We keep hearing the same thing from companies that run their own factories and warehouses: someone pushes a broom every shift, and the grit comes back by noon. I want a self-driving sweeper for dry indoor floors (IP20 is enough). They'll run it and pay for the repairs themselves, so their own people must be able to change and reset whatever wears with hand tools. Figure on 500 a year. It has to cover 1,000 square metres an hour at no more than 0.5 m/s, pass through a 900 mm gap with everything on it, and go under racking beams 380 mm up. It should hold 10 kg of grit and litter, at least 12 litres, and one person should be able to empty it. Give it 4.5 hours on a charge at 200 W average draw, and keep it to 40 kg.

The sites have 1:12 ramps and door sills up to 10 mm high with 1:2 bevels. People walk the same aisles, so it must be below 0.15 m/s before it touches anyone standing in its way, and it must stop on touch. Someone will grab the front and heave: take 350 N upwards there, and a 200 N palm on the emergency stop. It has to use the docks we already buy. Those have two contacts, one above the other, 110 and 138 mm off the floor, lower one negative, charging a 38.4 V pack at 43.2 V and 6.5 A. They identify themselves by infrared.

Parts and labour should stay under 5,500 euros. We're a sheet-metal shop with two welders, and there's money for one expensive production tool, not two.

The designer's answer:

## What the floor and the gap ask for

At 0.5 m/s, 1,000 m² an hour needs a path of 1,000 / (0.5 × 3,600) = 0.56 m. I want more, for overlap and turns, and the sweeping must reach past the tyres to clean along racks. Two side brushes of 392 mm, 394 mm apart, span 786 mm and leave 57 mm a side in the gap. Two 500 mm brushes with their tips meeting would be 1,000 mm wide and would not pass.

The brushes lean forward by 1.5 degrees, so only their front edges bear on the floor. Set 2 mm low, they touch it over a width of about 680 mm. These move inward and feed a 400 mm roller.

## Getting 12 litres of dirt off the floor

Suction loses on power. A slot 400 × 10 mm at 15 m/s passes 0.06 m³/s. At 2 kPa and half efficiency that is 240 W, more than the whole machine may draw.

A roller that throws straight back needs a low sill. The box covers 0.105 m², so a sill 80 mm up would hold under 4 litres. I therefore throw overhead: the roller carries dirt up its front, and a rolled hood turns it back through a mouth whose sill is 197 mm up. The box then holds about 15 litres level. At 650 rpm the tips run at 68 × 0.065 = 4.4 m/s, enough to throw a metre high.

A box above the roller loses on height: hood 144, dirt 115, mouth 50 and scanner 86 make 395 mm before any lid. The box goes behind, under a lid hinged at the back.

## Wheels that leave room for the roller

The roller's axis lies only 32 mm ahead of the wheels' and 5 mm below it. Two inboard gear motors, 120 mm long, would leave 248 mm of the 488 mm between the side plates. Hub motors carry the drive outside them, each shaft in a slit aluminium block.

Loaded, the machine weighs about 55 kg, or 540 N. A 1:12 ramp takes 45 N; I allow 11 N for rolling and 20 N for brush drag. Each wheel needs 76 × 0.07 / 2 = 2.7 N m, against 4 rated. On a sill's bevel, with about 430 N on the two wheels, each needs (430 × 0.45 + 31 × 0.89) × 0.07 / 2 = 7.7 N m, against 10 peak.

The third support stands between roller and brushes, where the bristles leave a gap 60 mm wide. A swivelling 90 mm wheel would sweep into them, so this is a fixed omni wheel. Two sprung castors behind give 15 mm; with the drive wheels at a ramp's foot they use 123 / 12 = 10 mm.

The 8 kg battery lies ahead of the axle. Empty, I estimate the centre of mass 70 mm ahead. With 10 kg in the box it is still (45 × 70 − 10 × 165) / 55 = 27 mm ahead.

## Brushes that wear and meet things

The roller hangs on two arms joined by a tube. It rides up 9 degrees on a 94 mm arm, 15 mm, and a screw sets it down as it wears. Each side brush has a 100 mm arm, 3 degrees of float and its own height screw.

With 15 N of drag the roller needs 15 × 0.065 = 1.0 N m. Its 0.3 N m motor gives 1.1 after a 4:1 belt and losses. The belt's pull, 0.3 / 0.0076 = 39 N, is little for sealed 6201 bearings. A side brush at 10 N needs 2.0 N m, and its gear motor gives 2.5.

## Not hitting people

On a floor with friction 0.6 the tyres brake at about 2.5 m/s². From 0.5 m/s, with 20 ms of delay, that takes 60 mm. A floating nose would need all of it, and the grab bar stands 26 mm behind the face. So the nose is fixed and the machine slows first.

Two radars look through the nose and limit speed to 0.1 m/s unless 400 mm ahead is clear. Slowing takes 0.12 × 500 + 0.24 / (2 × 2.5) × 1,000 = 108 mm. Rubber safety edges under the rim then stop it in 1.5 + 2 + 2 = 5.5 mm, of the 9.5 mm they can give. No radar looks back, so the processor holds reversing to 0.1 m/s.

The stop button and the lid switch cut the drives without the processor.

## Sheet metal, and one tool

The frame is laser-cut mild steel: 2.5 mm side plates, a 2 mm base and a 1.5 mm bulkhead. Tabs in slots place most of the sheets, which saves the welders measuring. The shells are 1.2 mm DC01, rolled and welded.

The one expensive tool makes the nose. Steel would blind the radars, so it is moulded ABS, 3.5 mm thick, with 0.6 degrees of draft and a side core for the contacts' windows. Its paint has no metal flake. A moulded box would need a second tool, so the box is welded from aluminium sheet, at a third of steel's weight for the hand that lifts it.

The grab bar is 25 × 1.2 mm square tube. Level with its arms it would leave only 7 mm above the nose's floor, too little for fingers, so two risers lift it by 28 mm and leave 35. The infrared dock sensor sits 25 mm above the bar's top and looks out over it. If one arm takes all 350 N and its leg helps nothing, the root sees 350 × 131.5 / 800 = 58 MPa, and the cross tube behind it about 39 MPa in bending and 37 in torsion, which together count as 75. Mild steel yields at 235.

## Power, dock and leads

The pack is 38.4 V × 25 Ah = 960 Wh. Two plated brass contacts ride on a sprung acetal carrier with 15 mm of travel, pressing with 11 to 39 N. They are dead until the dock answers by infrared.

Motors, battery, computer, scanner, sensors and brushes are bought. Most leads pass sheet through grommets or bushes. The lid's harness crosses close to the hinge axis, so it mostly twists. The front shell's leads share one plug.

## Building and mending it

The frame is welded and coated, then takes castors, axle blocks and, from below, the roller's arms with shaft and motor. The roller's half shells and the hub motors go on next. The electronics tray drops in with the scanner on it, then battery, controller and brush arms. Box, lid, nose and front shell follow, and the side brushes go on last.

A side brush comes off with one bolt and the roller's two half shells with three. The skirts have slotted holes. The box lifts out by two grips.

## Check against the brief

- **Area and speed:** met on long runs in the open; 0.5 × 0.68 × 3,600 = 1,224 m² an hour before overlap and turns. Half turns at the 15 degrees a second below take 12 s and use up the surplus on lanes under 27 m; arcs instead of turns on the spot have to be worked out. Along racks the radars may take an upright for a person and hold it to 0.1 m/s, or 245 m² an hour, so the rate there is to be tested.
- **Gap and beams:** met, 786 of 900 mm wide and 345 of 380 mm high.
- **10 kg and 12 litres:** met, about 15 litres level; one person lifts 10 kg and a box of about 2 kg.
- **40 kg:** missed. The parts add up to about 45 kg. Taking 5 kg out of the battery would leave under two hours. At least 7.5 kg of steel sheet must become aluminium, saving 7.5 × 2/3 = 5 kg, and more to offset the brakes, the edges and any bigger pack below; which sheets can bear it has to be worked out.
- **200 W:** missed by estimate, even before the current that holds the brakes below open. The drags above take 66 + 41 + 16 W and the electronics 40; the 37 W left are too few for the losses, so drag or speed must come down. **4.5 hours:** to be tested; 960 / 200 = 4.8 hours if that draw holds, with little reserve for an ageing pack: 6% of fade uses it up, so the pack must grow or the draw fall.
- **Ramps:** met on torque and castor travel. Standing still on one is missed: there is no holding brake, so with the drives cut it creeps downhill. Each drive wheel needs a spring-applied brake that sets when the drives are cut or power goes, releases by hand so that a flat machine can be pushed onto its dock, and holds at least 45 × 0.07 / 2 = 1.6 N m. Where it fits, and how a hand reaches its release, has to be worked out. **Bevelled sills:** to be tested. The tyres push along the bevel with 220 N and press on it with 371 N; at 220 / 371 = 0.59 the assumed friction of 0.6 barely holds; the tyres may need more grip. A square step of 7 to 10 mm may bind the castors' plungers.
- **People:** to be tested in front, since it rests on the sensors' response times. Turning on the spot misses the limit: at 20 degrees a second the nose's corners move at 0.35 × 0.45 = 0.16 m/s, so 15 must be set. Stopping on touch is missed at the wheels and the back, which have no safety edge. Both need one; its shape round the tyres and under the open lid, and its leads' way to the board, have to be worked out. Someone who steps in within about 110 mm of the nose at full speed is struck faster than 0.15 m/s. The brief's limit is for people standing in its way, and wider radar fields would make it creep along every rack, so this risk stays open: the buyer must be asked whether a warning in the instructions is enough.
- **350 N at the front:** met at the grab bar, with about 75 MPa in the cross tube. The 35 mm under the bar let gloved fingers in, but hands may still go to the nose's rim; that is to be tested. **200 N on the stop:** to be tested; two ribs prop the lid beside the button.
- **Dock:** met on the contacts, at 110 and 138 mm with the lower one negative, and on the charge, at 43.2 / 12 = 3.6 V a cell and 6.5 A on a 10 A fuse. The side brushes reach 64 mm further forward, so their room at the dock is to be tested, and so is the infrared link, with its sensor 239 mm up.
- **IP20, dry floors:** to be tested; the underside is open.
- **Repairs with hand tools:** met for brushes, skirts and heights; to be tested for the belt, which runs in the narrow space between the roller's arm and a side plate, and for the tyres, which come off with their motors.
- **500 a year, one tool:** met on the tool; only the nose needs an expensive one. Two welders must each finish 250, about one a working day; whether their hours allow it has to be worked out.
- **5,500 euros:** not costed, which must be done before release. Mostly sheet parts, the single mould and bought drives serve it.

The model below still lacks the brakes, the edges at the wheels and the back, the aluminium sheet, the lower draw and the slower turns. All of these hold up its release.

design.py (build123d, millimetres) builds the pieces and their assembly, and ends with product, the parts list, where each made piece names the folder of its shop programs. Part 1 of 4:

FILE: design.py
"""Autonomous dry floor sweeper: two hub wheels, two side brushes, a roller that throws overhead into a lift-out box."""
import functools
import math

from build123d import *


# X forward, Y left, Z up; the origin is on the floor under the drum's centre.
SKIN, LIGHT_GAUGE, BASE_T, GAUGE, ARM_T = 1.2, 1.5, 2, 2.5, 3  # the steel sheets
CLEAR = {3: 3.4, 4: 4.5, 5: 5.5, 6: 6.6, 8: 8.4}  # clearance holes
PITCH = {3: 0.5, 4: 0.7, 5: 0.8, 6: 1, 8: 1.25, 10: 1.5}
CLINCH_HOLE, CLINCH_SHANK = {3: 4.2, 4: 5.4, 5: 6.4, 6: 8.7}, 0.9
SHOULDER = {6: (5, 9.5, 2.4, 10, 4.5), 8: (6, 11, 2.6, 13, 5.5), 12: (10, 16, 3.7, 18, 9)}  # ISO 7379: thread, its length, its neck, head, head's height
TAB, TAB_PLAY = 20, 0.3  # welded sheets find their places by tabs in slots
SIDES = (1, -1)  # left, right

# Drum
DRUM_R, DECK_Z, HEM_Z, SEAM, ARCH_R = 325, 280, 70, 4, 80
UNDER_DECK = DECK_Z - SKIN
WINDOW_ANGLE, WINDOW_Z, WINDOW_R, APRON_ANGLE, APRON_Z = 59.9, 219, 6, 28.3, 192
WALL_SCREWS = [(s * a, z) for s in SIDES for a, z in ((61.5, 90), (61.5, 160), (61.5, 230), (45.5, 230), (30.5, 230))]  # angle, height
SHORT_POSTS, LONG_POSTS = [(55, s * 150) for s in SIDES], [(205, s * 150) for s in SIDES]
POST_D, POST_TAP = 12, 12
BOSS_Z, BOSS_THREAD = 239, 16
BAND_TOP, BAND_NOTCH_Z, BAND_NOTCH_X = 76, 58, -152
REAR_HOLE = (105.5, 84)

# Nose
NOSE_X, NOSE_FRONT_R, NOSE_CORNER, NOSE_CORNER_R, NOSE_ROOT = 408, 900, 190, 108, (165, 280)
NOSE_Z, NOSE_TOP, NOSE_EDGE_R, NOSE_WALL = 72, 218, 8, 3.5
NOSE_DRAFT = 0.6
RECESS_Y, RECESS_Z, RECESS_R, RECESS_BACK = 156, 154, 7, 335
NOTCH, NOTCH_R = (125, 90, 98), 15  # half width below and above, top
LIP_R, LIP_TOP, LIP_END = 323.6, 238, 143  # the lip behind the wall
CONTACT_Z, CONTACT_TIP, CONTACT_STEP = (110, 138), 422, 413
CONTACT_BASE, CONTACT_BLADE, CONTACT_HOLES, CONTACT_TAP, CONTACT_POT = (32, 10), (28, 6), 20, 8, (2.5, 8)
NOSE_SCREWS = [(391, s * 30) for s in SIDES]
CARRIER_X, CARRIER_Z, CARRIER_SIZE, CARRIER_POCKET, CARRIER_TRAVEL, CARRIER_PINS = 396, 124, (80, 40, 25), 10, 15, 28  # its front face and middle
CARRIER_STOP, CARRIER_BUSH = CARRIER_X - CARRIER_SIZE[2] - CARRIER_TRAVEL, 10
RETURN_WIRE, RETURN_D, RETURN_FREE, RETURN_FITTED = 0.9, 11, 31, CARRIER_TRAVEL + CARRIER_POCKET  # 11 N on the two blades, 39 N when they are right in
EDGE_H, EDGE_PROUD, EDGE_R, EDGE_LEG, EDGE_END, EDGE_GAP = 8, 10, 3, (2, 12), 215, 0.5  # safety edges, end to end under the rim
RADAR_Y, RADAR_Z, RADAR_SIZE, RADAR_SOCKET, RADAR_PORTS = 190, 180, (30, 30, 10), 4, {"in": -7, "out": 7}  # one looks through each end of the nose's face
RADAR_RIB, RADAR_PLAY = (1.3, 6), 0.3  # the ribs that place it: their thickness at the lower end, and their depth
SENSOR_X, SENSOR_Z, SONARS, FRONT_CLIFF = 380, 64, [(s * 60, 79) for s in SIDES], (366, 0)
SIDE_CLIFF, CLIFF_Z, CLIFF_THREAD = (88, 296), 76, 12
BAR, BAR_WALL, BAR_R, BAR_X, BAR_Y, BAR_Z, BAR_LIFT, LEG_X = 25, 1.2, 3, 382, 140, 161, 28, 282  # the grab bar is lifted above its arms' level
TUBE_X = 238  # the front of the cross tube that carries the bar

# Top
LIDAR_X, LIDAR_TOP, LIDAR_FOOT, LIDAR_HOLES = 12, 345, 259, 40
COLLAR_R, COLLAR_BORE, COLLAR_TOP, COLLAR_PCD, COLLAR_TAP, COLLAR_HOLE = 46, 76, 297, 84, 10, 24
FOOT_EAR_R, FOOT_EAR_ANGLES, RIB_X = 54, (100, 225, 315), 12
LID_NOTCH = (3, 47)
RING_X, RING_R, RING_W, RING_T, RING_END = -6, 68, 5, 1.5, 127
LED_ANGLES = range(-75, 76, 25)
SCREEN_AT, SCREEN_SIZE, SCREEN_T = (-191, 23), (102, 187), 7  # 7 inch, 155 x 87 visible
BUTTON_X, BUTTON_PITCH, BUTTON_THREAD = -122, 51, 19
HANDLE_X, HANDLE_Y, HANDLE_Z, HANDLE_REACH, HANDLE_D = -41, 74, 286.5, 37, 9
RAIL_SCREWS, RAIL_SCREW_Y, RAIL_Y = (-80, -180), 242, 252.5
INTERFACE_X, INTERFACE_HOLES = 20, [(x, y) for x in (-23, 23) for y in (-50, 28)]
HARNESS_D, HARNESS_PORT, HARNESS_Z, HARNESS_RISE, HARNESS_ANGLE = 4, (-215, 268), (92, 64), 189, 205
COVER_Y, COVER_Z, COVER_GROMMET = (-97, 124), 245, (8, 5)
COVER_LINE = [(-268, UNDER_DECK - SKIN / 2), (-254, UNDER_DECK - SKIN / 2), (-248.5, 269), (-190, COVER_Z), (-102, COVER_Z), (-102, UNDER_DECK - SKIN / 2), (-86, UNDER_DECK - SKIN / 2)]
COVER_RIBS = [s * BUTTON_PITCH / 2 for s in SIDES]
COVER_STUDS = [(x, y) for x in (-261.5, -93) for y in (-70, 100)] + [(-93, y) for y in COVER_RIBS]
HINGE, HINGE_Y, HINGE_EYE, HINGE_PLAY, LID_OPEN = (-319, 76.5), 68, 7.5, 1, 90
HINGE_WINDOW = (9.5, 16.5)  # degrees either side of the back
PIN_D, PIN_BORE, PIN_SHORT = 8, 8.3, 6  # the shoulder screws of hinges and stays
STAY_PIVOT, STAY_PIN, STAY_W, STAY_SPACER, STAY_WASHER, STAY_SHOULDER = (-169, 166.5), (16, 170), 19, 8, 1.6, 25
STAY_SHUT = math.dist(STAY_PIVOT, STAY_PIN)
STAY_OPEN = math.dist((HINGE[0] - (STAY_PIVOT[1] - HINGE[1]), HINGE[1] + STAY_PIVOT[0] - HINGE[0]), STAY_PIN)

# Chassis
CHEEK_Y, BOX_Z, LEAD_HOLE, FOOT_Y = 244, 44, 14, 205
CHEEK_OUT = CHEEK_Y + GAUGE
STAY_Y = CHEEK_OUT + STAY_SPACER
BRAKE_WIRE, BRAKE_D, BRAKE_FREE, BRAKE_FITTED = 1.2, 11.5, 17.5, STAY_SHOULDER - STAY_SPACER - GAUGE - STAY_WASHER  # 30 N on each stay
BASE_X, BASE_Z, BASE_END, TONGUE_X = 181, 100, 242, 239
BASE_TOP = BASE_Z + BASE_T
BULKHEAD_X, BULKHEAD_TOP, BULKHEAD_TABS, MOUTH_Y, MOUTH_Z = -38, 269.5, (90, 195), 200, (197, 247)
CATCHES, CATCH_SIZE, LID_SWITCH = [(-23, s * 90) for s in SIDES], (22, 6), (-23, 222)
SILL_Y, SILL_STUDS = (203, 224), [(x, s * 214) for s in SIDES for x in (-188, -160, -59)]
TRAY_TOP, TRAY_LOW, TRAY_T, TRAY_X = UNDER_DECK - 25, 153, 2, (-8, 65, 209)  # the tray is a step: its back edge, riser and front edge
TRAY_SCREWS = [(2, 238), (48, 238), (90, 168), (190, 168)]
TRAY_PLAY = 0.3  # on each side: the tray drops in between the welded cheeks, and its screws draw the flanges out
TRAY_Y = CHEEK_Y - TRAY_PLAY
BATTERY_X, BATTERY_SIZE = 139, (140, 274, 123)
BATTERY_SCREWS = [(BATTERY_X + x, s * 145) for x in (-50, 50) for s in SIDES]
SPEAKER_AT, ANTENNA_AT = (213, 190), (262, 250)
MAIN_SWITCH, SWITCH_BODY, SWITCH_EARS, LID_PLUG, SHELL_PLUG, PLUG_BODY, PLUG_EARS = (32, 205), 26, 22, (-8, 147), (30, 205), 16, 16
GUARD_Y, GUARD_Z, GUARD_X, GUARD_HOLES = 270, 68, (40, 96), [(88, z) for z in (22, 33, 44)]
BOX_R, BOX_Y, BOX_X, BOX_TOP, BOX_T, RIM_T, BOX_PLAY = 311, 226, -45, 271.5, 1.5, 3, 3
BOX_EAR, EAR_PLAY, VENT_AT, VENT_D = (250, 226, 246), 0.6, (-130, 228), 64  # an ear's tip, bottom and top
LID_SEAL_T, MOUTH_SEAL_T = 10, 9  # soft polyurethane foam, squeezed by 27 per cent; pile, bent by 2
BOX_GUIDES, BOX_GUIDE_H, RAMP_ANGLES = [(-66, 182), (-165, 62)], 68, (155, 205)
CLIP_LOW, SHELL_LEAD_Z, RING_LEAD_X, HUB_LEAD_Z = 5.5, 268, 28, 200  # a clip's height is from the wall to the cable's middle

# Boxes on the tray: middle of the foot, size, ears about the middle
UNITS = {"Computer": ((134, 179, TRAY_LOW), (124, 42, 112), [(x, y) for x in (-28, 28) for y in (-27, 27)]),
         "Servo drive": ((134, -175, TRAY_LOW), (120, 30, 76), [(x, y) for x in (-28, 28) for y in (-21, 21)]),
         "Converter": ((125, 225, TRAY_LOW), (74, 24, 60), [(-43, 0), (43, 0)]),
         "Contactor": ((105, -221, TRAY_LOW), (44, 32, 50), [(-28, 0), (28, 0)]),
         "Brake relay": ((168, -221, TRAY_LOW), (28, 22, 36), [(-20, 0), (20, 0)]),
         "Gyro": ((30, 100, TRAY_TOP), (36, 40, 16), [(0, -26), (0, 26)])}
EAR_T = 2
PC_PORTS = {"power": (196, 189, 225), "bus": (196, 169, 245), "speaker": (196, 169, 205), "antenna": (196, 189, 245), "lidar": (130, 200, 250)}
SERVO_PORTS = {"left hub": 92, "right hub": 112, "brake": 132, "bus": 156, "power": 176}
SERVO_LIMIT_Z = 202  # the socket of the speed-limit input, in the front face
CASE_X, CASE_SIZE, CASE_T, CASE_EAR = 256, (88, 216, 32), 1.5, (36, 138)
CASE_WINDOW, LEAD_GUARD_T, LEAD_GUARD_LIP = 9, 1.5, 1.5
BOARD_SIZE, BOARD_T, BOARD_LIFT = (208, 82), 1.6, 6.5
BOARD_HOLES = [(x, y) for x in (-99, 0, 99) for y in (-36, 36)]
# On the board, whose x is the machine's y: each socket's middle and the length of its plug
SOCKETS = {"servo": (-82, 33, 18), "contactor": (-60, 33, 18), "coil": (-42, 33, 10), "servo bus": (-28, 33, 10), "shell": (-13, 33, 14), "battery": (16, 33, 18),
           "lid switch": (33, 33, 12), "gyro": (47, 33, 12), "pc bus": (61, 33, 10), "lid": (81, 33, 24),
           "right brush": (-87, -33, 12), "right cliff": (-74, -33, 10), "charge": (-59, -33, 13), "right sonar": (-43, -33, 12), "edges": (-28, -33, 12), "front cliff": (-14, -33, 10),
           "left sonar": (16, -33, 12), "roller": (36, -33, 12), "converter": (54, -33, 12), "left cliff": (72, -33, 10), "left brush": (87, -33, 12)}
GROMMET, RISER_PORTS, BASE_PORT, FLANGE_PORT = (25, 19), [(222, 230), (148, 230), (-218, 230)], (325, -35), (60, 128)

# Wheels
WHEEL_R, TYRE_Y, TYRE_W, TREADS, AXLE_D, AXLE_FLAT = 70, 276, 45, 48, 15, 6
BLOCK_SIZE, BLOCK_BELOW, BLOCK_TAP, BLOCK_SLIT = (50, 27, 70), 15, 16, 2
BLOCK_SCREWS, BLOCK_PINS, CLAMP_SCREWS, CLAMP_TAP = [(x, z) for x in (-15, 15) for z in (22, 47)], [(x, 34.5) for x in (-15, 15)], [(16, 7), (16, 20)], 27
SPRING_PIN = (5, 12)
OMNI_X, OMNI_R, OMNI_W, OMNI_ROW, OMNI_ROLLERS, OMNI_ROLLER, FORK_Y = 187, 45, 33, 8.25, 5, (16, 32), 18  # the front wheel
CASTOR_R, CASTOR_H, CASTOR_TRAIL, REAR_CASTOR = 25, 66, 14, (-109, 268.5)
GUIDE_Z, GUIDE_BORE, CASTOR_TRAVEL, CASTOR_WELL = (100, 140), 14, 15, (74, 68)
GUIDE_BAR, GUIDE_T, GUIDE_BEND, GUIDE_FLANGE = (30, 14), 4, 6, 1
PLUNGER_D, PLUNGER_NECK, PLUNGER_COLLAR, PLUNGER_L, PLUNGER_TAP, CLIP = 11.95, 16, (24, 4), 80, 17, (9, 1.1)
SPRING_SEAT = GUIDE_Z[0] - GUIDE_FLANGE
PLUNGER_SHOULDER, PLUNGER_GROOVE = SPRING_SEAT - CASTOR_TRAVEL - CASTOR_H, GUIDE_Z[1] + GUIDE_FLANGE - CASTOR_H
SPRING_WIRE, SPRING_D, SPRING_FREE, SPRING_FITTED = 1.2, 20, 44, SPRING_SEAT - CASTOR_H - PLUNGER_COLLAR[1]

# Side brushes; heights along the brush's axis count from the plane of the bristle tips
BRUSH_AT, BRUSH_R, BRUSH_DISC_R, BRUSH_H, BRUSH_TILT, TUFTS = (290, 197), 196, 72, 60, 1.5, 150
# All bristles just touch the floor; at work the height screws set them 2 lower, so that they bend
GEAR_FACE, GEAR_PCD, GEAR_PILOT, GEAR_SHAFT = 78, 42, 28, 12
HUB_FLANGE, HUB_NECK, HUB_SPIGOT, HUB_PIN, HUB_KEY = (60, 5), (26, 13), (24, 10), (5, 23), (4, 7.8)
BRUSH_ARM, BRUSH_LIFT, BRUSH_PIN, BRUSH_BOSS, BRUSH_EAR = 100, 3, 30, (20, 27.8), (-78, -53, 74)  # each brush floats on an arm; the ear's back, front and tip
BRUSH_SCREW = (226, 262)

# Roller, its tunnel and its arms
ROLLER_AT, ROLLER_R, ROLLER_L, CORE_R, SHELL_SCREWS = (32, 65), 65, 400, 24, (-140, 0, 140)
ROLLER_TURN = 11.25  # turned so far, a half shell comes out under the hood's lip
TUNNEL_Y, TUNNEL_Z, TUNNEL_TABS, TUNNEL_SLOT = 203.5, 16, (70, 165), (46, 80)
HOOD_AT, HOOD_R, HOOD_THROW, HOOD_TUCK, HOOD_LIP, HOOD_EXIT_R, HOOD_TABS = (32, 72), 71, 40, 24, 18, 25, (25, 125)
PLATE_Y, PIVOT, DECK_LIFT = 207, (126, 72), 9  # the roller rides up by 15, and the height screw lets it down as far
PLATE_OUT = PLATE_Y + ARM_T
TIE_D, TIE_WALL, TIE_Y = 16, 1.5, 221
ROD_D, ROD_TAP, BUSH_D, BUSH_SEAT, BUSH_SPIGOT, BUSH_BORE = 10, 16, 18, 14, (14.08, 8), 10.2
BUSH_L = CHEEK_Y - TIE_Y - 0.4
BEARING, BEARING_Y, BEARING_SEAT, JOURNAL = (12, 32, 10), 192, 32.02, 12.01  # 6201, sliding in H7 and tight on m5
WAVE_WASHER, WAVE_HEIGHT = (26.4, 31.6, 0.4), 1.6
HOUSING_D, HOUSING_FLANGE, HOUSING_LIP, HOUSING_PCD, HOUSING_NOSE = 40, (60, 3), 26, 51, 18.5
SHAFT_D, SHAFT_ENDS, SHAFT_FLAT, SHAFT_TAIL = 16, (-204, 238), (5, 12), 11.97
BELT_PITCH, BELT_TEETH, BELT_W, BELT_Y, PULLEY_TEETH, BELT_ANGLE, BELT_CENTRES = 3, 120, 9, 222, (64, 16), 25, 117.77  # HTD 3M
MOTOR_AT = (ROLLER_AT[0] + BELT_CENTRES * math.cos(math.radians(BELT_ANGLE)), ROLLER_AT[1] + BELT_CENTRES * math.sin(math.radians(BELT_ANGLE)))
MOTOR_PCD, STUD_FLANGE, BELT_POST_L = 46, 0.8, 20
BELT_GUARD_R, BELT_GUARD_W, BELT_POSTS = (35, 16), STUD_FLANGE + BELT_POST_L, [(55, 0), (80, 0)]
STOP_AT, STOP_Z, STOP_W, STOP_SCREW = (-19, -226), 100, 25, 70
LEDGE_Z = PIVOT[1] + (STOP_Z - PIVOT[1]) * math.cos(math.radians(DECK_LIFT)) + (PIVOT[0] - STOP_AT[0] + STOP_W / 2) * math.sin(math.radians(DECK_LIFT))
SKIRT_T, SKIRT_SCREWS, SKIRT_GAP, FRONT_SKIRT_AT, REAR_SKIRT_Z, SIDE_SKIRT_Z, SIDE_SKIRT_SCREWS = 2, (-180, -60, 60, 180), 0.5, 10, 28, 23, (-42, 42)

UP, DOWN = (Align.CENTER, Align.CENTER, Align.MIN), (Align.CENTER, Align.CENTER, Align.MAX)
CUT = Mode.SUBTRACT


def polar(r, angle, centre=(0, 0)):
    return centre[0] + r * math.cos(math.radians(angle)), centre[1] + r * math.sin(math.radians(angle))


def bolt_circle(d, count, start=0, centre=(0, 0)):
    return [polar(d / 2, start + k * 360 / count, centre) for k in range(count)]


def at(point, way):
    """A place whose z axis points along way."""
    return Plane(origin=point, z_dir=way).location


def radial(angle, z, r, out=1):
    return at((*polar(r, angle), z), (*polar(out, angle), 0))


def across(y):
    """The upright plane at y, with x and z as its sketch axes; its normal points to -y."""
    return Plane.XZ.offset(-y)


def rounded(corners, radii):
    """A polygon with one radius, or a radius for each corner."""
    radii = radii if isinstance(radii, list) else [radii] * len(corners)
    with BuildSketch(mode=Mode.PRIVATE) as outline:
        Polygon(*corners, align=None)
        for corner, r in zip(corners, radii):
            if r:
                fillet(outline.vertices().sort_by_distance((*corner, 0))[0], r)
    face = outline.sketch.face()
    return face if face.normal_at().Z > 0 else -face


def folded(line, t, inner=None):
    """The section of a sheet folded along its middle line; the inside radii are one thickness unless given."""
    points = [Vector(*p) for p in line]
    ways = [(b - a).normalized() for a, b in zip(points, points[1:])]
    inner = inner or [t] * (len(points) - 2)
    corners, radii = [], []
    for side in SIDES:
        row = []
        for k, p in enumerate(points):
            a, b = ways[max(k - 1, 0)], ways[min(k, len(ways) - 1)]
            q = p + Vector(-a.Y - b.Y, a.X + b.X) * (side * t / 2 / (1 + a.dot(b)))
            row.append(((q.X, q.Y), inner[k - 1] + t * (a.cross(b).Z * side < 0) if 0 < k < len(ways) else 0))
        corners += [c for c, _ in row[::side]]
        radii += [r for _, r in row[::side]]
    return rounded(corners, radii)


def turned(profile):
    """A body of revolution about z through (radius, z)."""
    with BuildPart(mode=Mode.PRIVATE) as part:
        with BuildSketch(Plane.XZ):
            Polygon(*profile, align=None)
        revolve(axis=Axis.Z)
    return part.part


def sector(r0, r1, z0, z1, a0, a1):
    return Solid.revolve(Face(Wire.make_polygon([(*polar(r, a0), z) for r, z in ((r0, z0), (r1, z0), (r1, z1), (r0, z1))])), a1 - a0, Axis.Z)


def bores(places, d, depth):
    """Holes from each place along its -z."""
    return [Solid.make_cylinder(d / 2, depth, Plane(place).offset(-depth)) for place in places]


def holes(points, d):
    return [Pos(*p) * Face(Wire.make_circle(d / 2)) for p in points]


def slots(points, length, t, turn=0):
    """For the tabs of a sheet t thick."""
    return [Pos(*p) * Rot(0, 0, turn) * Face(Wire.make_rect(length + TAB_PLAY, t + TAB_PLAY)) for p in points]


def tabs(points, width, height):
    return [Pos(*p) * Face(Wire.make_rect(width, height)) for p in points]


def tapped(places, d, depth):
    """Blind tapped holes from each place along its -z: the thread, three pitches of core hole, the drill's point."""
    core, floor = (d - PITCH[d]) / 2, depth + 3 * PITCH[d]
    hole = turned([(0, 0), (d / 2, 0), (d / 2, -depth), (core, -depth), (core, -floor), (0, -floor - 0.6 * core)])
    return [place * hole for place in places]


# ---------------------------------------------------------------- drum, lid and nose
def make_front_deck():
    with BuildPart() as deck:
        with BuildSketch(Plane.XY.offset(UNDER_DECK)):
            Circle(DRUM_R)
            split(bisect_by=Plane.YZ.offset(SEAM / 2))
            add(holes([(LIDAR_X, 0)], 2 * COLLAR_R + 1.6), mode=CUT)
            add(holes(SHORT_POSTS + LONG_POSTS, CLEAR[4]), mode=CUT)
            add(holes([polar(RING_R, a, (RING_X, 0)) for a in LED_ANGLES], 3), mode=CUT)  # light for the ring
        extrude(amount=SKIN)
    return deck.part


def arches():
    return Solid.make_cylinder(ARCH_R, 4 * DRUM_R, Plane((0, -2 * DRUM_R, WHEEL_R), z_dir=(0, 1, 0)))


def make_front_wall():
    end = 90 - math.degrees(SEAM / 2 / DRUM_R)
    with BuildPart() as wall:
        add(sector(DRUM_R - SKIN, DRUM_R, HEM_Z, UNDER_DECK, -end, end))
        add(arches(), mode=CUT)
        for a0, a1, top in ((-WINDOW_ANGLE, WINDOW_ANGLE, APRON_Z), (APRON_ANGLE, WINDOW_ANGLE, WINDOW_Z), (-WINDOW_ANGLE, -APRON_ANGLE, WINDOW_Z)):
            add(sector(DRUM_R - 5, DRUM_R + 5, 0, top, a0, a1), mode=CUT)
        fillet([wall.edges().sort_by_distance((*polar(DRUM_R - SKIN / 2, s * WINDOW_ANGLE), z))[0] for s in SIDES for z in (HEM_Z, WINDOW_Z)], WINDOW_R)
        add(bores([radial(a, z, DRUM_R + 1) for a, z in WALL_SCREWS], CLEAR[3], 5), mode=CUT)
        add(bores([radial(0, BOSS_Z, DRUM_R + 1)], BOSS_THREAD + 0.3, 5), mode=CUT)
    return wall.part


def make_shell_rib():
    """It stands under the deck's free corner, over the cheek and the tray."""
    wall, far, seat = math.sqrt((DRUM_R - SKIN) ** 2 - (RIB_X + LIGHT_GAUGE / 2) ** 2), CHEEK_OUT + 1, TRAY_TOP + 0.6
    with BuildPart() as rib:
        with BuildSketch(Plane.YZ):
            add(rounded([(far - 14, UNDER_DECK), (far - 14, seat), (far, seat), (far, seat - 5), (far + 1.5, seat - 8), (wall, seat - 20), (wall, UNDER_DECK)], [0, 2] + [0] * 5))
        extrude(amount=LIGHT_GAUGE / 2, both=True)
    return rib.part


def make_lid_top():
    with BuildPart() as top:
        with BuildSketch(Plane.XY.offset(UNDER_DECK)):
            Circle(DRUM_R)
            split(bisect_by=Plane.YZ.offset(-SEAM / 2), keep=Keep.BOTTOM)
            add(holes([(LID_NOTCH[0], 0)], 2 * LID_NOTCH[1]), mode=CUT)
            with Locations(SCREEN_AT):
                RectangleRounded(SCREEN_SIZE[0] + 0.6, SCREEN_SIZE[1] + 0.6, 2, mode=CUT)
            with Locations((SCREEN_AT[0] - SCREEN_SIZE[0] / 2 + 0.7, SCREEN_AT[1] - SCREEN_SIZE[1] / 2)):
                SlotOverall(42, 2, rotation=90, mode=CUT)  # the slit beside the screen
            add(holes([(BUTTON_X, k * BUTTON_PITCH) for k in (-1, 0, 1)], BUTTON_THREAD + 0.3), mode=CUT)
            add(holes([(HANDLE_X, s * HANDLE_Y) for s in SIDES], CLEAR[6]), mode=CUT)
            add(holes([(x, s * RAIL_SCREW_Y) for s in SIDES for x in RAIL_SCREWS], CLEAR[4]), mode=CUT)
        extrude(amount=SKIN)
    return top.part


def make_lid_wall():
    end = 90 + math.degrees(SEAM / 2 / DRUM_R)
    with BuildPart() as wall:
        add(sector(DRUM_R - SKIN, DRUM_R, BAND_TOP + 1, UNDER_DECK, end, 360 - end))
        add(arches(), mode=CUT)
        for s in SIDES:  # the hinges' eyes
            add(sector(DRUM_R - 5, DRUM_R + 5, 0, HINGE[1] + HINGE_EYE + 1, *sorted(180 + s * a for a in HINGE_WINDOW)), mode=CUT)
        add(bores([radial(s * REAR_HOLE[0], REAR_HOLE[1], DRUM_R + 1) for s in SIDES], CLEAR[3], 5), mode=CUT)
    return wall.part


def make_rear_band():
    end, notch = math.degrees(math.acos(-ARCH_R / DRUM_R)), math.degrees(math.acos(BAND_NOTCH_X / DRUM_R))
    with BuildPart() as band:
        add(sector(DRUM_R - SKIN, DRUM_R, BAND_NOTCH_Z, BAND_TOP, end, 360 - end))
        add(sector(DRUM_R - SKIN, DRUM_R, BOX_Z - GAUGE, BAND_NOTCH_Z, notch, 360 - notch))  # the castors swing under the ends
        add(sector(DRUM_R - 5, DRUM_R + 5, HINGE[1] - HINGE_EYE - 0.5, DECK_Z, 180 - HINGE_WINDOW[1], 180 + HINGE_WINDOW[1]), mode=CUT)  # the open lid lies here
    return band.part


def make_sill():
    inner, outer = SILL_Y
    with BuildPart() as sill:
        with BuildSketch(Plane.XY.offset(BOX_Z - 2 * GAUGE)):
            add(rounded([(-50, -outer), (-50, outer), (-140, outer), (-156, 245), (-160, 290), (-340, 290), (-340, -290), (-160, -290), (-156, -245), (-140, -outer)], [3, 3, 8, 8, 0, 0, 0, 0, 8, 8]))
            Circle(DRUM_R - SKIN / 2, mode=Mode.INTERSECT)
            add(rounded([(0, -inner), (0, inner), (-188, inner), (-285, 90), (-285, -90), (-188, -inner)], [0, 0, 40, 120, 120, 40]), mode=CUT)
            add(holes(SILL_STUDS, 7), mode=CUT)
        extrude(amount=GAUGE)
    return sill.part


def nose_plan(inset):
    front = (NOSE_X - NOSE_FRONT_R, 0)
    blend = math.degrees(math.asin(NOSE_CORNER / (NOSE_FRONT_R - NOSE_CORNER_R)))
    corner = polar(NOSE_FRONT_R - NOSE_CORNER_R, blend, front)
    flank = math.degrees(math.atan2(NOSE_ROOT[1] - corner[1], NOSE_ROOT[0] - corner[0]) - math.acos(NOSE_CORNER_R / math.dist(corner, NOSE_ROOT)))
    r = NOSE_CORNER_R - inset
    half = [polar(r, blend, corner), polar(r, (blend + flank) / 2, corner), polar(r, flank, corner), polar(200, flank + 90, polar(r, flank, corner))]
    other = [(x, -y) for x, y in half]
    with BuildSketch(mode=Mode.PRIVATE) as plan:
        with BuildLine():
            ThreePointArc(other[0], (NOSE_X - inset, 0), half[0])
            ThreePointArc(*half[:3])
            Polyline(half[2], half[3], other[3], other[2])
            ThreePointArc(*other[2::-1])
        make_face()
    return plan.sketch


def nose_body(inset):
    """The nose as a solid with its recess: the outside, or the room within."""
    with BuildPart(mode=Mode.PRIVATE) as body:
        with BuildSketch(Plane.XY.offset(NOSE_Z)):
            add(nose_plan(inset))
        extrude(amount=NOSE_TOP - NOSE_Z - inset, dir=(0, 0, 1))
        draft(body.faces().filter_by(lambda f: abs(f.normal_at().Z) < 0.1), Plane.XY.offset(NOSE_Z), NOSE_DRAFT)
        fillet([e for e in body.edges().group_by(Axis.Z)[-1] if e.center().X > 100], NOSE_EDGE_R - inset)
        add(recess(inset), mode=CUT)
        rim = [e for e in body.edges() if e.center().X > 100 and abs(e.center().Y) < RECESS_Y + 8 and e.center().Z > RECESS_Z - 5
               and not (e.geom_type == GeomType.LINE and e.length > 100 and e.center().Z < NOSE_TOP - 10)]
        fillet(rim, 5.5 - inset)
    return body.part


def recess(inset):
    y, z = RECESS_Y + inset, RECESS_Z - inset
    return Solid.extrude(Plane.YZ * rounded([(-y, z), (y, z), (y + 2, z + 120), (-y - 2, z + 120)], [RECESS_R + inset] * 2 + [0, 0]), (500, 0, 0))


def lip_cone(inset):
    return turned([(0, NOSE_Z), (LIP_R - inset, NOSE_Z), (LIP_R - inset - (LIP_TOP - NOSE_Z) * math.tan(math.radians(NOSE_DRAFT)), LIP_TOP), (0, LIP_TOP)])


def insert_pad(angle):
    """An upright rib on the lip, which brings the inserts' seats out to the drum's wall."""
    def section(z, half):
        return Wire.make_polygon([(LIP_R - 3, -half - 2, z), (LIP_R, -half, z), (LIP_R, half, z), (LIP_R - 3, half + 2, z)])

    return Rot(0, 0, angle) * Solid.make_loft([section(NOSE_Z, 6), section(LIP_TOP, 4)], ruled=True)


@functools.cache
def nose_envelope():
    return nose_body(0) + (lip_cone(0) + [insert_pad(a) for a in sorted({a for a, _ in WALL_SCREWS})] - recess(0))


def contact_window(z):
    """It widens outward, for the mould's side core."""
    w, h = CONTACT_BASE
    return Solid.make_loft([(Plane.YZ.offset(x) * Pos(0, z) * rounded([(-w / 2 - g, -h / 2 - g), (w / 2 + g, -h / 2 - g), (w / 2 + g, h / 2 + g), (-w / 2 - g, h / 2 + g)], 0)).outer_wire()
                            for x, g in ((NOSE_X - 8, 0.2), (NOSE_X + 52, 1.4))], ruled=True)


def nose_notch(grow=0):
    """Its outline across the nose; the slopes run on below the rim."""
    slope = math.atan2(NOTCH[2] - NOSE_Z + 5, NOTCH[0] + 7 - NOTCH[1])
    y, z = NOTCH[1] + grow * math.tan(slope / 2), NOTCH[2] + grow
    foot = y + z / math.tan(slope)
    return rounded([(-foot, 0), (foot, 0), (y, z), (-y, z)], [0, 0, NOTCH_R + grow, NOTCH_R + grow])


def inside_wall(z):
    """How far behind the nose's outline a strip lies that is stuck inside the wall and reaches up to z."""
    return NOSE_WALL + 0.02 + (z - NOSE_Z) * math.tan(math.radians(NOSE_DRAFT))


def behind_face(y, z):
    """A place inside the nose's front wall; its z axis points out through the wall, and its y axis up."""
    r = NOSE_FRONT_R - inside_wall(z) - 0.15
    angle = math.degrees(math.asin(y / r))
    return Plane((*polar(r, angle, (NOSE_X - NOSE_FRONT_R, 0)), z), x_dir=(*polar(1, angle + 90), 0), z_dir=(*polar(1, angle), math.tan(math.radians(NOSE_DRAFT)))).location


def radar_seat(side):
    """Three ribs come down the wall from the nose's top: one on each side of the radar, and one that ends on it."""
    (t, deep), (w, h, _), top, taper = RADAR_RIB, RADAR_SIZE, NOSE_TOP - NOSE_WALL + 0.5 - RADAR_Z, math.tan(math.radians(NOSE_DRAFT))

    def rib(x, low):
        sections = [Wire.make_polygon([(x + u * (t / 2 + (y - low) * taper), y, z) for u, z in ((-1, -deep), (1, -deep), (1, 0.6), (-1, 0.6))]) for y in (low, top)]
        return behind_face(side * RADAR_Y, RADAR_Z) * Solid.make_loft(sections, ruled=True)

    return [rib(s * (w / 2 + RADAR_PLAY + t / 2 + h * taper), -h / 2) for s in SIDES] + [rib(0, h / 2 + RADAR_PLAY)]


@functools.cache
def nose_moulding():
    with BuildPart(mode=Mode.PRIVATE) as nose:
        add(nose_envelope())
        add(nose_body(NOSE_WALL), mode=CUT)
        add(lip_cone(NOSE_WALL), mode=CUT)
        with BuildSketch(Plane.XZ):  # the lips' ends
            Polygon((-400, 0), (LIP_END + 4, 0), (LIP_END, 250), (-400, 250), align=None)
        extrude(amount=400, both=True, mode=CUT)
        with BuildSketch(Plane.XY.offset(RECESS_Z - NOSE_WALL - 1)):  # the recess's floor stops short of the drum
            Circle(RECESS_BACK)
            Rectangle(800, 2 * (RECESS_Y - RECESS_R - 1), mode=Mode.INTERSECT)
        extrude(amount=NOSE_WALL + 2, taper=3, mode=CUT)
        with BuildSketch(Plane.YZ.offset(350)):
            add(nose_notch())
        extrude(amount=100, mode=CUT)
        add([contact_window(z) for z in CONTACT_Z], mode=CUT)
        add([rib for s in SIDES for rib in radar_seat(s)])
    return nose.part


def make_nose():
    with BuildPart() as nose:
        add(nose_moulding())
        add(bores([radial(a, z, DRUM_R) for a, z in WALL_SCREWS], 4, 8), mode=CUT)
        add(bores([Pos(*p, RECESS_Z + 1) for p in NOSE_SCREWS], CLEAR[3], 6), mode=CUT)
    return nose.part


def make_contact():
    """Its back lies on z = 0 and its blade points up."""
    back, (pot, depth) = CARRIER_X, CONTACT_POT
    with BuildPart() as contact:
        Box(*CONTACT_BASE, CONTACT_STEP - back, align=UP)
        Box(*CONTACT_BLADE, CONTACT_TIP - back, align=UP)
        chamfer(contact.edges().group_by(Axis.Z)[-1], 1)
        add(tapped([at((s * CONTACT_HOLES / 2, 0, 0), (0, 0, -1)) for s in SIDES], 4, CONTACT_TAP), mode=CUT)
        add(turned([(0, 0), (pot / 2, 0), (pot / 2, depth), (0, depth + 0.3 * pot)]), mode=CUT)  # the lead's bared end is soldered in here
    return contact.part


CARRIER_HOLES = [(s * CONTACT_HOLES / 2, z - CARRIER_Z) for z in CONTACT_Z for s in SIDES]
CARRIER_PORTS, CARRIER_GUIDES = [(0, z - CARRIER_Z) for z in CONTACT_Z], [(s * CARRIER_PINS, 0) for s in SIDES]
CARRIER_BORES = {"screw": 8, "spring": 12, "guide": 6.3}


def make_contact_carrier():
    """Its back is z = 0. The live screws and the springs lie in pockets, so that only plastic meets the bracket."""
    with BuildPart() as carrier:
        Box(*CARRIER_SIZE, align=DOWN)
        add(bores([Pos(*p) for p in CARRIER_HOLES + CARRIER_PORTS], CLEAR[4], CARRIER_SIZE[2]), mode=CUT)
        add(bores([Pos(*p) for p in CARRIER_GUIDES], CARRIER_BORES["guide"], CARRIER_SIZE[2]), mode=CUT)
        add(bores([Pos(*p) for p in CARRIER_HOLES], CARRIER_BORES["screw"], CARRIER_POCKET), mode=CUT)
        add(bores([Pos(*p) for p in CARRIER_GUIDES], CARRIER_BORES["spring"], CARRIER_POCKET), mode=CUT)
    return carrier.part


def make_contact_spring():
    return sleeve(RETURN_D, RETURN_D - 2 * RETURN_WIRE, RETURN_FITTED)


def make_contact_bracket():
    """The carrier slides on two pins in its back, and the nose's floor is screwed to its top."""
    back, top = CARRIER_STOP - BASE_T / 2, RECESS_Z - NOSE_WALL - BASE_T / 2
    with BuildPart() as bracket:
        with BuildSketch(Plane.XZ):
            add(folded([(back, BASE_TOP), (back, top), (NOSE_SCREWS[0][0] + 7, top)], BASE_T))
        extrude(amount=CARRIER_SIZE[0] / 2, both=True)
        with Locations((back, 0, BASE_Z)):
            Box(BASE_T, TAB, BASE_T, align=UP)
        with BuildSketch(Plane.YZ.offset(CARRIER_STOP)), Locations((0, CARRIER_Z)):
            add(holes(CARRIER_GUIDES, SHOULDER[6][0] + 0.1) + holes(CARRIER_PORTS, CARRIER_BUSH))
        extrude(amount=-BASE_T, mode=CUT)
        add(bores([Pos(*p, RECESS_Z) for p in NOSE_SCREWS], CLINCH_HOLE[3], 8), mode=CUT)
    return bracket.part


def side_edge(y0, y1):
    """A rubber switch profile: the bulb hangs under the rim and stands proud of it, the steel-cored leg backs it and is stuck inside the wall."""
    inner = inside_wall(NOSE_Z + EDGE_LEG[1])
    with BuildPart(mode=Mode.PRIVATE) as edge:
        with BuildSketch(Plane.XY.offset(NOSE_Z)):
            add(nose_plan(-EDGE_PROUD))
        extrude(amount=EDGE_H, dir=(0, 0, -1))
        fillet([e for e in edge.edges() if e.center().X > 100 and abs((e @ 0).Z - (e @ 1).Z) < 0.1], EDGE_R)
        with BuildSketch(Plane.XY.offset(NOSE_Z)):
            add(nose_plan(inner))
        extrude(amount=EDGE_LEG[1], dir=(0, 0, 1))
        with BuildSketch():
            add(nose_plan(inner + EDGE_LEG[0]))
        extrude(amount=NOSE_TOP, dir=(0, 0, 1), mode=CUT)
        with Locations((EDGE_END, y0, 0)):
            Box(NOSE_X, y1 - y0, NOSE_TOP, align=Align.MIN, mode=Mode.INTERSECT)
    return edge.part


def notch_band(top, inset):
    """It follows the notch's rim, from the bulb's underside to top above the rim, and ends inset behind the nose's outline."""
    with BuildPart(mode=Mode.PRIVATE) as band:
        with BuildSketch(Plane.YZ.offset(DRUM_R)):
            add(nose_notch(top))
            add(nose_notch(-EDGE_H), mode=CUT)
        extrude(amount=NOSE_X)
        with BuildSketch():
            add(nose_plan(inset))
        extrude(amount=NOSE_TOP, dir=(0, 0, 1), mode=Mode.INTERSECT)
    return band.part


def make_middle_edge():
    """The same profile, bent to the notch: it comes down both slopes to the side edges. Its leg is cut away at the lower contact."""
    inner, (width, height) = inside_wall(NOTCH[2] + EDGE_LEG[1]), CONTACT_BASE
    with BuildPart() as edge:
        add(notch_band(0, -EDGE_PROUD))
        fillet([e for e in edge.edges() if min((e @ 0).X, (e @ 1).X) > DRUM_R + 1 and e.center().Z > 1], EDGE_R)
        add(notch_band(EDGE_LEG[1], inner))
        with BuildSketch():
            add(nose_plan(inner + EDGE_LEG[0]))
        extrude(amount=NOSE_TOP, dir=(0, 0, 1), mode=CUT)
        with Locations((NOSE_X, 0, NOSE_Z - EDGE_H)):
            Box(NOSE_X, 2 * NOTCH[0], NOSE_TOP, align=UP, mode=Mode.INTERSECT)
        with Locations((NOSE_X, 0, CONTACT_Z[0])):
            Box(NOSE_X, width + 4, height + 4, mode=CUT)
    return edge.part


def make_sensor_bracket():
    """Under the nose: two sonars look ahead, and a cliff sensor looks down."""
    face, foot = SENSOR_X - LIGHT_GAUGE / 2, SENSOR_Z + LIGHT_GAUGE / 2
    with BuildPart() as bracket:
        with BuildSketch(Plane.XZ):
            add(folded([(face, BASE_Z), (face, foot), (FRONT_CLIFF[0] - 12, foot)], LIGHT_GAUGE))
        extrude(amount=SONARS[0][0] + 15, both=True)
        with Locations((face, 0, BASE_Z)):
            Box(LIGHT_GAUGE, TAB, BASE_T, align=UP)
        add(bores([at((SENSOR_X, *p), (1, 0, 0)) for p in SONARS], BOSS_THREAD + 0.3, LIGHT_GAUGE), mode=CUT)
        add(bores([Pos(*FRONT_CLIFF, foot + 1)], CLIFF_THREAD + 0.3, 3), mode=CUT)
    return bracket.part


def make_sensor_ear():
    """It holds a cliff sensor over the tyre's track; the sensor's axis is z."""
    root = CHEEK_OUT - SIDE_CLIFF[1]
    with BuildPart() as ear:
        with BuildSketch():
            add(rounded([(-12, root), (12, root), (12, 12), (-12, 12)], [0, 0, 11, 11]))
            add(tabs([(0, root - GAUGE / 2)], TAB, GAUGE))
            Circle(CLIFF_THREAD / 2 + 0.15, mode=CUT)
        extrude(amount=BASE_T)
    return ear.part


def square_tube(length, mitres=(0, 0)):
    """Along x from 0; a mitre of 1 lengthens the +y side at 45 degrees."""
    with BuildPart(mode=Mode.PRIVATE) as tube:
        with BuildSketch(Plane.YZ.offset(-BAR)):
            RectangleRounded(BAR, BAR, BAR_R)
            RectangleRounded(BAR - 2 * BAR_WALL, BAR - 2 * BAR_WALL, BAR_R - BAR_WALL, mode=CUT)
        extrude(amount=length + 2 * BAR)
        split(bisect_by=Plane((0, 0, 0), z_dir=(1, mitres[0], 0)))
        split(bisect_by=Plane((length, 0, 0), z_dir=(-1, mitres[1], 0)))
    return tube.part


CROSSBAR_L, RISER_L, ARM_L, LEG_L = 2 * BAR_Y - BAR, BAR_LIFT + BAR / 2, BAR_X - BAR - TUBE_X, BAR_Z - BASE_TOP


def make_crossbar():
    return square_tube(CROSSBAR_L, (1, 1))


def make_crossbar_arm():
    return square_tube(ARM_L)


def make_crossbar_riser():
    """It stands at the arm's end and lifts the bar, so that gloved fingers fit under it; its foot is open."""
    return square_tube(RISER_L, (0, 1))


def make_cross_tube():
    return square_tube(2 * CHEEK_OUT)


def make_crossbar_leg():
    return square_tube(LEG_L)


COLLAR_Z = TRAY_TOP + EAR_T
COLLAR_H, COLLAR_SEAT = COLLAR_TOP - COLLAR_Z, LIDAR_FOOT - COLLAR_Z
LIDAR_SCREWS = [(x * LIDAR_HOLES / 2, y * LIDAR_HOLES / 2) for x in SIDES for y in SIDES]
COLLAR_SCREWS, FOOT_EARS = bolt_circle(COLLAR_PCD, 3, 40), [polar(FOOT_EAR_R, a) for a in FOOT_EAR_ANGLES]


def make_lidar_base():
    r, b, hole = COLLAR_R, COLLAR_BORE / 2, COLLAR_HOLE / 2
    with BuildPart() as base:
        add(turned([(hole, 0), (r - 0.5, 0), (r, 0.5), (r, COLLAR_H - 0.5), (r - 0.5, COLLAR_H), (b, COLLAR_H), (b, COLLAR_SEAT), (hole, COLLAR_SEAT)]))
        add(bores([Pos(*p, COLLAR_SEAT) for p in LIDAR_SCREWS], CLEAR[3], COLLAR_SEAT), mode=CUT)
        add(tapped([at((*p, 0), (0, 0, -1)) for p in COLLAR_SCREWS], 4, COLLAR_TAP), mode=CUT)
    return base.part


def make_lidar_foot():
    """With it the lidar and its base come off the tray from above."""
    with BuildPart() as foot:
        with BuildSketch():
            Circle(COLLAR_R + 2)
            for a in FOOT_EAR_ANGLES:
                with Locations(polar(COLLAR_R, a)):
                    SlotCenterToCenter(2 * (FOOT_EAR_R - COLLAR_R), 13, rotation=a)
            Circle(COLLAR_BORE / 2 - 3, mode=CUT)
            add(holes(COLLAR_SCREWS + FOOT_EARS, CLEAR[4]), mode=CUT)
        extrude(amount=EAR_T)
    return foot.part


def ring_arc(a0, a1, t, z=0):
    return sector(RING_R - RING_W / 2, RING_R + RING_W / 2, z, z + t, a0, a1)


RING_FRONT, RING_REAR = (math.degrees(math.acos((x - RING_X) / RING_R)) for x in (SEAM / 2 + 0.5, -SEAM / 2 - 0.5))


def make_light_ring():
    return ring_arc(-RING_FRONT, RING_FRONT, RING_T)


def make_light_tail():
    """The ring goes on across the seam; the front arc lights it through its end."""
    return ring_arc(RING_REAR, RING_END, RING_T)

def lid_rail():
    with BuildPart(mode=Mode.PRIVATE) as rail:
        with BuildSketch(Plane.YZ):
            add(folded([(231, UNDER_DECK - LIGHT_GAUGE / 2), (RAIL_Y - LIGHT_GAUGE / 2, UNDER_DECK - LIGHT_GAUGE / 2), (RAIL_Y - LIGHT_GAUGE / 2, 150)], LIGHT_GAUGE))
        extrude(amount=-200)
        with BuildSketch(Plane.XZ):
            add(rounded([(-191, 290), (-191, 155), (-155, 155), (-69, 258), (-69, 290)], [0, 8, 12, 8, 0]))
            add(holes([STAY_PIVOT], SHOULDER[PIN_D][0] + 0.1), mode=CUT)
        extrude(amount=-300, mode=Mode.INTERSECT)
        add(bores([Pos(x, RAIL_SCREW_Y, DECK_Z) for x in RAIL_SCREWS], CLINCH_HOLE[4], 5), mode=CUT)
    return rail.part


def make_left_lid_rail():
    return lid_rail()


def make_right_lid_rail():
    return mirror(lid_rail(), Plane.XZ)


def hinge_lug(y, bore, back):
    """The eye is on the origin; the lug's back lies inside the drum's wall, which its outer face meets at y."""
    wall = -math.sqrt((DRUM_R - SKIN) ** 2 - y ** 2) - HINGE[0]
    with BuildPart(mode=Mode.PRIVATE) as lug:
        with BuildSketch():
            Circle(HINGE_EYE)
            add(rounded([(wall + x, z) for x, z in back], 0))
            Circle(bore / 2, mode=CUT)
        extrude(amount=GAUGE / 2, both=True)
    return lug.part


def make_band_lug():
    sill = BOX_Z - GAUGE - HINGE[1]
    return hinge_lug(HINGE_Y + GAUGE, SHOULDER[PIN_D][0] + 0.1, [(0, 0), (0, sill), (11, sill), (5.5, -16), (5.5, -3), (4, 2)])


def make_lid_lug():
    return hinge_lug(HINGE_Y + 2 * GAUGE + HINGE_PLAY, PIN_BORE, [(0, 0), (2.5, -3.5), (7, 6), (7, 80), (3, 125), (0, 125)])


def make_stay():
    with BuildPart() as stay:
        with BuildSketch():
            SlotCenterPoint((STAY_OPEN / 2 + 1, 0), (0, 0), STAY_W)
            Circle(PIN_BORE / 2, mode=CUT)
            SlotCenterPoint(((STAY_SHUT - 8 + STAY_OPEN - 0.1) / 2, 0), (STAY_OPEN - 0.1, 0), PIN_BORE, mode=CUT)
        extrude(amount=GAUGE)
    return stay.part


def make_stay_spring():
    """It presses the stay between two nylon faces, so that the lid stays where it is let go, and sinks gently through the last of its way."""
    return sleeve(BRAKE_D, BRAKE_D - 2 * BRAKE_WIRE, BRAKE_FITTED)


def make_screen_cover():
    with BuildPart() as cover:
        with BuildSketch(across(COVER_Y[1])):
            add(folded(COVER_LINE, SKIN))
        extrude(amount=COVER_Y[1] - COVER_Y[0])
        add(bores([Pos(*p, DECK_Z) for p in COVER_STUDS], 6.2, 5), mode=CUT)
    return cover.part


def cover_end(ports):
    with BuildPart(mode=Mode.PRIVATE) as end:
        with BuildSketch(Plane.XZ):
            add(rounded([(COVER_LINE[1][0], UNDER_DECK), *COVER_LINE[2:5], (COVER_LINE[5][0], UNDER_DECK)], [0, 2, 2, 2, 0]))
            if ports:
                add(holes(ports, COVER_GROMMET[0]), mode=CUT)
        extrude(amount=SKIN / 2, both=True)
    return end.part


def make_left_cover_end():
    return cover_end([])


def make_right_cover_end():
    return cover_end([HARNESS_PORT])


def make_cover_rib():
    """It props the lid beside the stop button, and the screen at both edges; the board and the leads pass over its middle."""
    (x0, z0), (x1, z1), (x2, _) = COVER_LINE[2:5]
    slope, wall, floor, back = (z0 - z1) / (x1 - x0), x2 - SKIN / 2, z1 + SKIN / 2, UNDER_DECK - SCREEN_T
    lip, rear = SCREEN_AT[0] + SCREEN_SIZE[0] / 2 + 5, floor + 0.05 + (x1 + 244) * slope
    with BuildPart() as rib:
        with BuildSketch(Plane.XZ):
            add(rounded([(wall, UNDER_DECK), (wall, floor), (x1 + 0.12, floor), (-244, rear), (-244, back), (-230, back), (-228, floor + 19), (x1, floor + 4.5), (lip - 6, floor + 4.5), (lip - 6, back),
                         (lip, back), (lip, UNDER_DECK)], [0, 2, 2, 0, 0, 0, 2, 5, 3, 0, 0, 0]))
        extrude(amount=SKIN / 2, both=True)
    return rib.part


def d_shape(r, y, x):
    with BuildSketch(mode=Mode.PRIVATE) as shape:
        Circle(r)
        with Locations((x, 0)):
            Rectangle(r, 2 * y, align=(Align.MAX, Align.CENTER), mode=Mode.INTERSECT)
        fillet(shape.vertices(), 4)
    return shape.sketch


def make_lid_seal():
    with BuildPart() as seal:
        with BuildSketch():
            add(d_shape(BOX_R - 3, BOX_Y - 7, BOX_X - 5))
            add(d_shape(BOX_R - 15, BOX_Y - 19, BOX_X - 17), mode=CUT)
            with Locations(polar(BOX_R - 9, HARNESS_ANGLE)):
                Rectangle(20, HARNESS_D, rotation=HARNESS_ANGLE, mode=CUT)  # the ends close on the harness
        extrude(amount=-LID_SEAL_T)
    return seal.part


# ---------------------------------------------------------------- dust box: 15 litres level with its mouth, 23 in all
BOX_WALL_H = BOX_TOP - RIM_T - BOX_Z - BOX_T


def box_line(inset):
    """Two flat sides and the round back between them, as the corners of its tangents."""
    r, y, half = BOX_R - inset, BOX_Y - inset, math.radians(45)
    apex = -r / math.cos(half)
    x = apex + y * math.tan(half)
    return [(BOX_X - BOX_T, y), (x, y), (apex, 0), (x, -y), (BOX_X - BOX_T, -y)]


def box_plan():
    line = box_line(0)
    return rounded([(BOX_X, BOX_Y), *line[1:4], (BOX_X, -BOX_Y)], [0, 2 * BOX_T, BOX_R, 2 * BOX_T, 0])


def make_box_floor():
    with BuildPart() as floor:
        with BuildSketch(Plane.XY.offset(BOX_Z)):
            add(box_plan())
        extrude(amount=BOX_T)
    return floor.part


def make_box_wall():
    with BuildPart() as wall:
        with BuildSketch(Plane.XY.offset(BOX_Z + BOX_T)):
            add(folded(box_line(BOX_T / 2), BOX_T, [BOX_T, BOX_R - BOX_T, BOX_T]))
        extrude(amount=BOX_WALL_H)
        add(bores([at((VENT_AT[0], BOX_Y, VENT_AT[1]), (0, 1, 0))], VENT_D, 2 * BOX_Y), mode=CUT)
    return wall.part


def mouth(grow, r=5):
    y, (z0, z1) = MOUTH_Y + grow, MOUTH_Z
    return rounded([(-y, z0 - grow), (y, z0 - grow), (y, z1 + grow), (-y, z1 + grow)], r)


def make_box_front():
    """Its ears drop into the cheeks' notches, which draw it up to the mouth's seal; the slopes under them centre it."""
    (tip, low, high), shoulder = BOX_EAR, CHEEK_Y - EAR_PLAY
    half = [(BOX_Y, low - 50), (shoulder, low - 12), (shoulder, low), (tip, low), (tip, high)]
    with BuildPart() as front:
        with BuildSketch(Plane.YZ.offset(BOX_X)):
            with Locations((0, BOX_Z + BOX_T + BOX_WALL_H / 2)):
                Rectangle(2 * BOX_Y, BOX_WALL_H)
            add(rounded(half + [(-y, z) for y, z in half[::-1]], [0, 5, 0, 2, 4, 4, 2, 0, 5, 0]))
            add(mouth(3), mode=CUT)
        extrude(amount=-BOX_T)
    return front.part


def make_box_rim():
    with BuildPart() as rim:
        with BuildSketch(Plane.XY.offset(BOX_TOP)):
            add(box_plan())
            opening = d_shape(BOX_R - 17, BOX_Y - 22, BOX_X - 20) - [Pos(0, s * 162) * rounded([(-400, -12), (0, -12), (0, 12), (-400, 12)], 0) for s in SIDES]  # two grips
            add([face.fillet_2d(3, [v for v in face.vertices() if abs(abs(v.Y) - 162) < 12.1]) for face in opening.faces()], mode=CUT)
        extrude(amount=-RIM_T)
    return rim.part


def make_mouth_seal():
    """Four lengths of pile strip, as on a sliding door."""
    with BuildPart() as seal:
        with BuildSketch():
            add(mouth(12, 0))
            add(mouth(4, 0), mode=CUT)
        extrude(amount=-MOUTH_SEAL_T)
    return seal.part


def make_box_vent():
    """A ring that snaps into the box's side, with a filter across it."""
    r = VENT_D / 2
    return turned([(0, 1), (r - 3, 1), (r - 3, 2), (r + 3, 2), (r + 3, 0), (r - 0.1, 0), (r - 0.1, -BOX_T - 0.1), (r + 0.5, -BOX_T - 0.1), (r - 0.6, -7), (r - 1.6, -7), (r - 1.6, -1), (0, -1)])


def make_box_guide():
    """Its slope leads the box in between the cheeks; the cheek's face is x = 0."""
    reach = CHEEK_Y - BOX_Y - BOX_PLAY
    with BuildPart() as guide:
        with BuildSketch():
            add(rounded([(0, 0), (0, BOX_GUIDE_H), (-0.6, BOX_GUIDE_H), (-reach, 12), (-reach, 0)], [0, 0, 0, 20, 3]))
            add(tabs([(GAUGE / 2, TAB)], GAUGE, TAB))
        extrude(amount=GAUGE / 2, both=True)
    return guide.part


def make_box_ramp():
    """Its slope leads the box's back in, its foot takes the box's tail, and the harness lies in its notch."""
    r, face, sill, z = DRUM_R - SKIN, BOX_R + BOX_PLAY, BOX_Z - GAUGE, HARNESS_Z[1]
    with BuildPart() as ramp:
        with BuildSketch(Plane.XZ):
            add(rounded([(face - 12, sill), (r, sill), (r, BAND_TOP - 1), (r - 1.5, BAND_TOP + 1), (r - 1.5, 94), (r - 4, 94), (face + 1, z + 7), (face + 1, z + 3.5), (r - 2.5, z + 3.5),
                         (r - 2.5, z - 3.5), (face + 1, z - 3.5), (face, z - 11), (face, BOX_Z - 0.2), (face - 12, BOX_Z - 0.2)], [0, 0, 0, 0, 1, 1, 3, 1.5, 2, 2, 1.5, 0, 0, 0]))
        extrude(amount=GAUGE / 2, both=True)
    return ramp.part


# ---------------------------------------------------------------- chassis
def brush_place(side):
    return Pos(BRUSH_AT[0], side * BRUSH_AT[1], BRUSH_R * math.sin(math.radians(BRUSH_TILT))) * Rot(0, BRUSH_TILT, 0)


BRUSH_PIVOT = tuple((brush_place(1) * Pos(-BRUSH_ARM, 0, GEAR_FACE - ARM_T / 2)).position)[::2]
BRUSH_STOP = BRUSH_PIVOT[1] + (BRUSH_ARM + BRUSH_EAR[1]) * math.sin(math.radians(BRUSH_LIFT - BRUSH_TILT)) + ARM_T / 2
LEDGE_X = (BULKHEAD_X + LIGHT_GAUGE, STOP_AT[0] + 13)


def flange_holes(middle, body, ears):
    return holes([middle], body + 0.5) + holes([(middle[0] + s * ears, middle[1]) for s in SIDES], CLINCH_HOLE[4])


def cheek(left):
    mid, foot, (well, well_top) = CHEEK_Y + GAUGE / 2, BOX_Z - GAUGE / 2, CASTOR_WELL
    notch, slot, ear = BOX_X - BOX_T / 2, BOX_T / 2 + EAR_PLAY, BOX_EAR[1]
    with BuildPart(mode=Mode.PRIVATE) as plate:
        with BuildSketch(Plane.YZ.offset(-250)):
            add(folded([(FOOT_Y, foot), (mid, foot), (mid, 260)], GAUGE))
        extrude(amount=600)
        with BuildSketch(Plane.XZ):
            add(rounded([(-198, 30), (-48, 30), (-48, 52), (95, 52), (204, 70), (208, BRUSH_STOP), (BASE_END + 2, BRUSH_STOP), (BASE_END + 2, 193), (92, 193), (60, TRAY_TOP),
                         (-73, TRAY_TOP), (-73, 172), (-95, 146), (-150, 146), (-198, 110)], [0, 0, 3, 10, 8, 2, 2, 5, 10, 5, 3, 10, 10, 10, 10]))
            add(rounded([(REAR_CASTOR[0] + s * well / 2, z) for s, z in ((-1, 20), (1, 20), (1, well_top), (-1, well_top))], [0, 0, 10, 10]), mode=CUT)  # the castor swings through it
            add(rounded([(notch + x, z) for x, z in ((-14, TRAY_TOP + 1), (-slot, ear + 8), (-slot, ear - 4), (slot, ear - 4), (slot, ear + 8), (6, TRAY_TOP + 1))], [0, 5, 1, 1, 5, 0]), mode=CUT)  # for the box's ear
            add(rounded([(72, 83), (170, 83), (170, 144), (72, 144)], 8), mode=CUT)  # hand hole, at the belt's cover and the motor's screws
            with Locations((TUBE_X - BAR / 2, BAR_Z + BAR / 2)):
                RectangleRounded(BAR + TAB_PLAY, BAR + TAB_PLAY, BAR_R, mode=CUT)
            add(holes([(0, WHEEL_R)], LEAD_HOLE) + holes([(x, WHEEL_R + z) for x, z in BLOCK_PINS], SPRING_PIN[0] + 0.1), mode=CUT)
            add(holes([(x, WHEEL_R + z) for x, z in BLOCK_SCREWS] + [PIVOT], CLEAR[6]) + holes(TRAY_SCREWS, CLEAR[5]), mode=CUT)
            add(holes([STAY_PIN], SHOULDER[PIN_D][0] + 0.1) + holes([BRUSH_PIVOT], SHOULDER[12][0] + 0.1), mode=CUT)
            add(slots([(BULKHEAD_X + LIGHT_GAUGE / 2, z) for z in BULKHEAD_TABS], TAB, LIGHT_GAUGE, 90) + slots([(x, z + TAB) for x, z in BOX_GUIDES], TAB, GAUGE, 90), mode=CUT)
            add(slots([(BRUSH_SCREW[0], BASE_Z + BASE_T / 2), (SIDE_CLIFF[0], CLIFF_Z + BASE_T / 2)], TAB, BASE_T) + slots([(GUARD_X[0] + TAB, GUARD_Z)], TAB, LIGHT_GAUGE), mode=CUT)
            add(flange_holes(MAIN_SWITCH, SWITCH_BODY, SWITCH_EARS) + flange_holes(LID_PLUG, PLUG_BODY, PLUG_EARS) if left
                else flange_holes(SHELL_PLUG, PLUG_BODY, PLUG_EARS) + slots([(STOP_AT[0], LEDGE_Z + GAUGE / 2)], TAB, GAUGE), mode=CUT)
        extrude(amount=-300, mode=Mode.INTERSECT)
    return plate.part


def make_left_cheek():
    return cheek(True)


def make_right_cheek():
    return mirror(cheek(False), Plane.XZ)
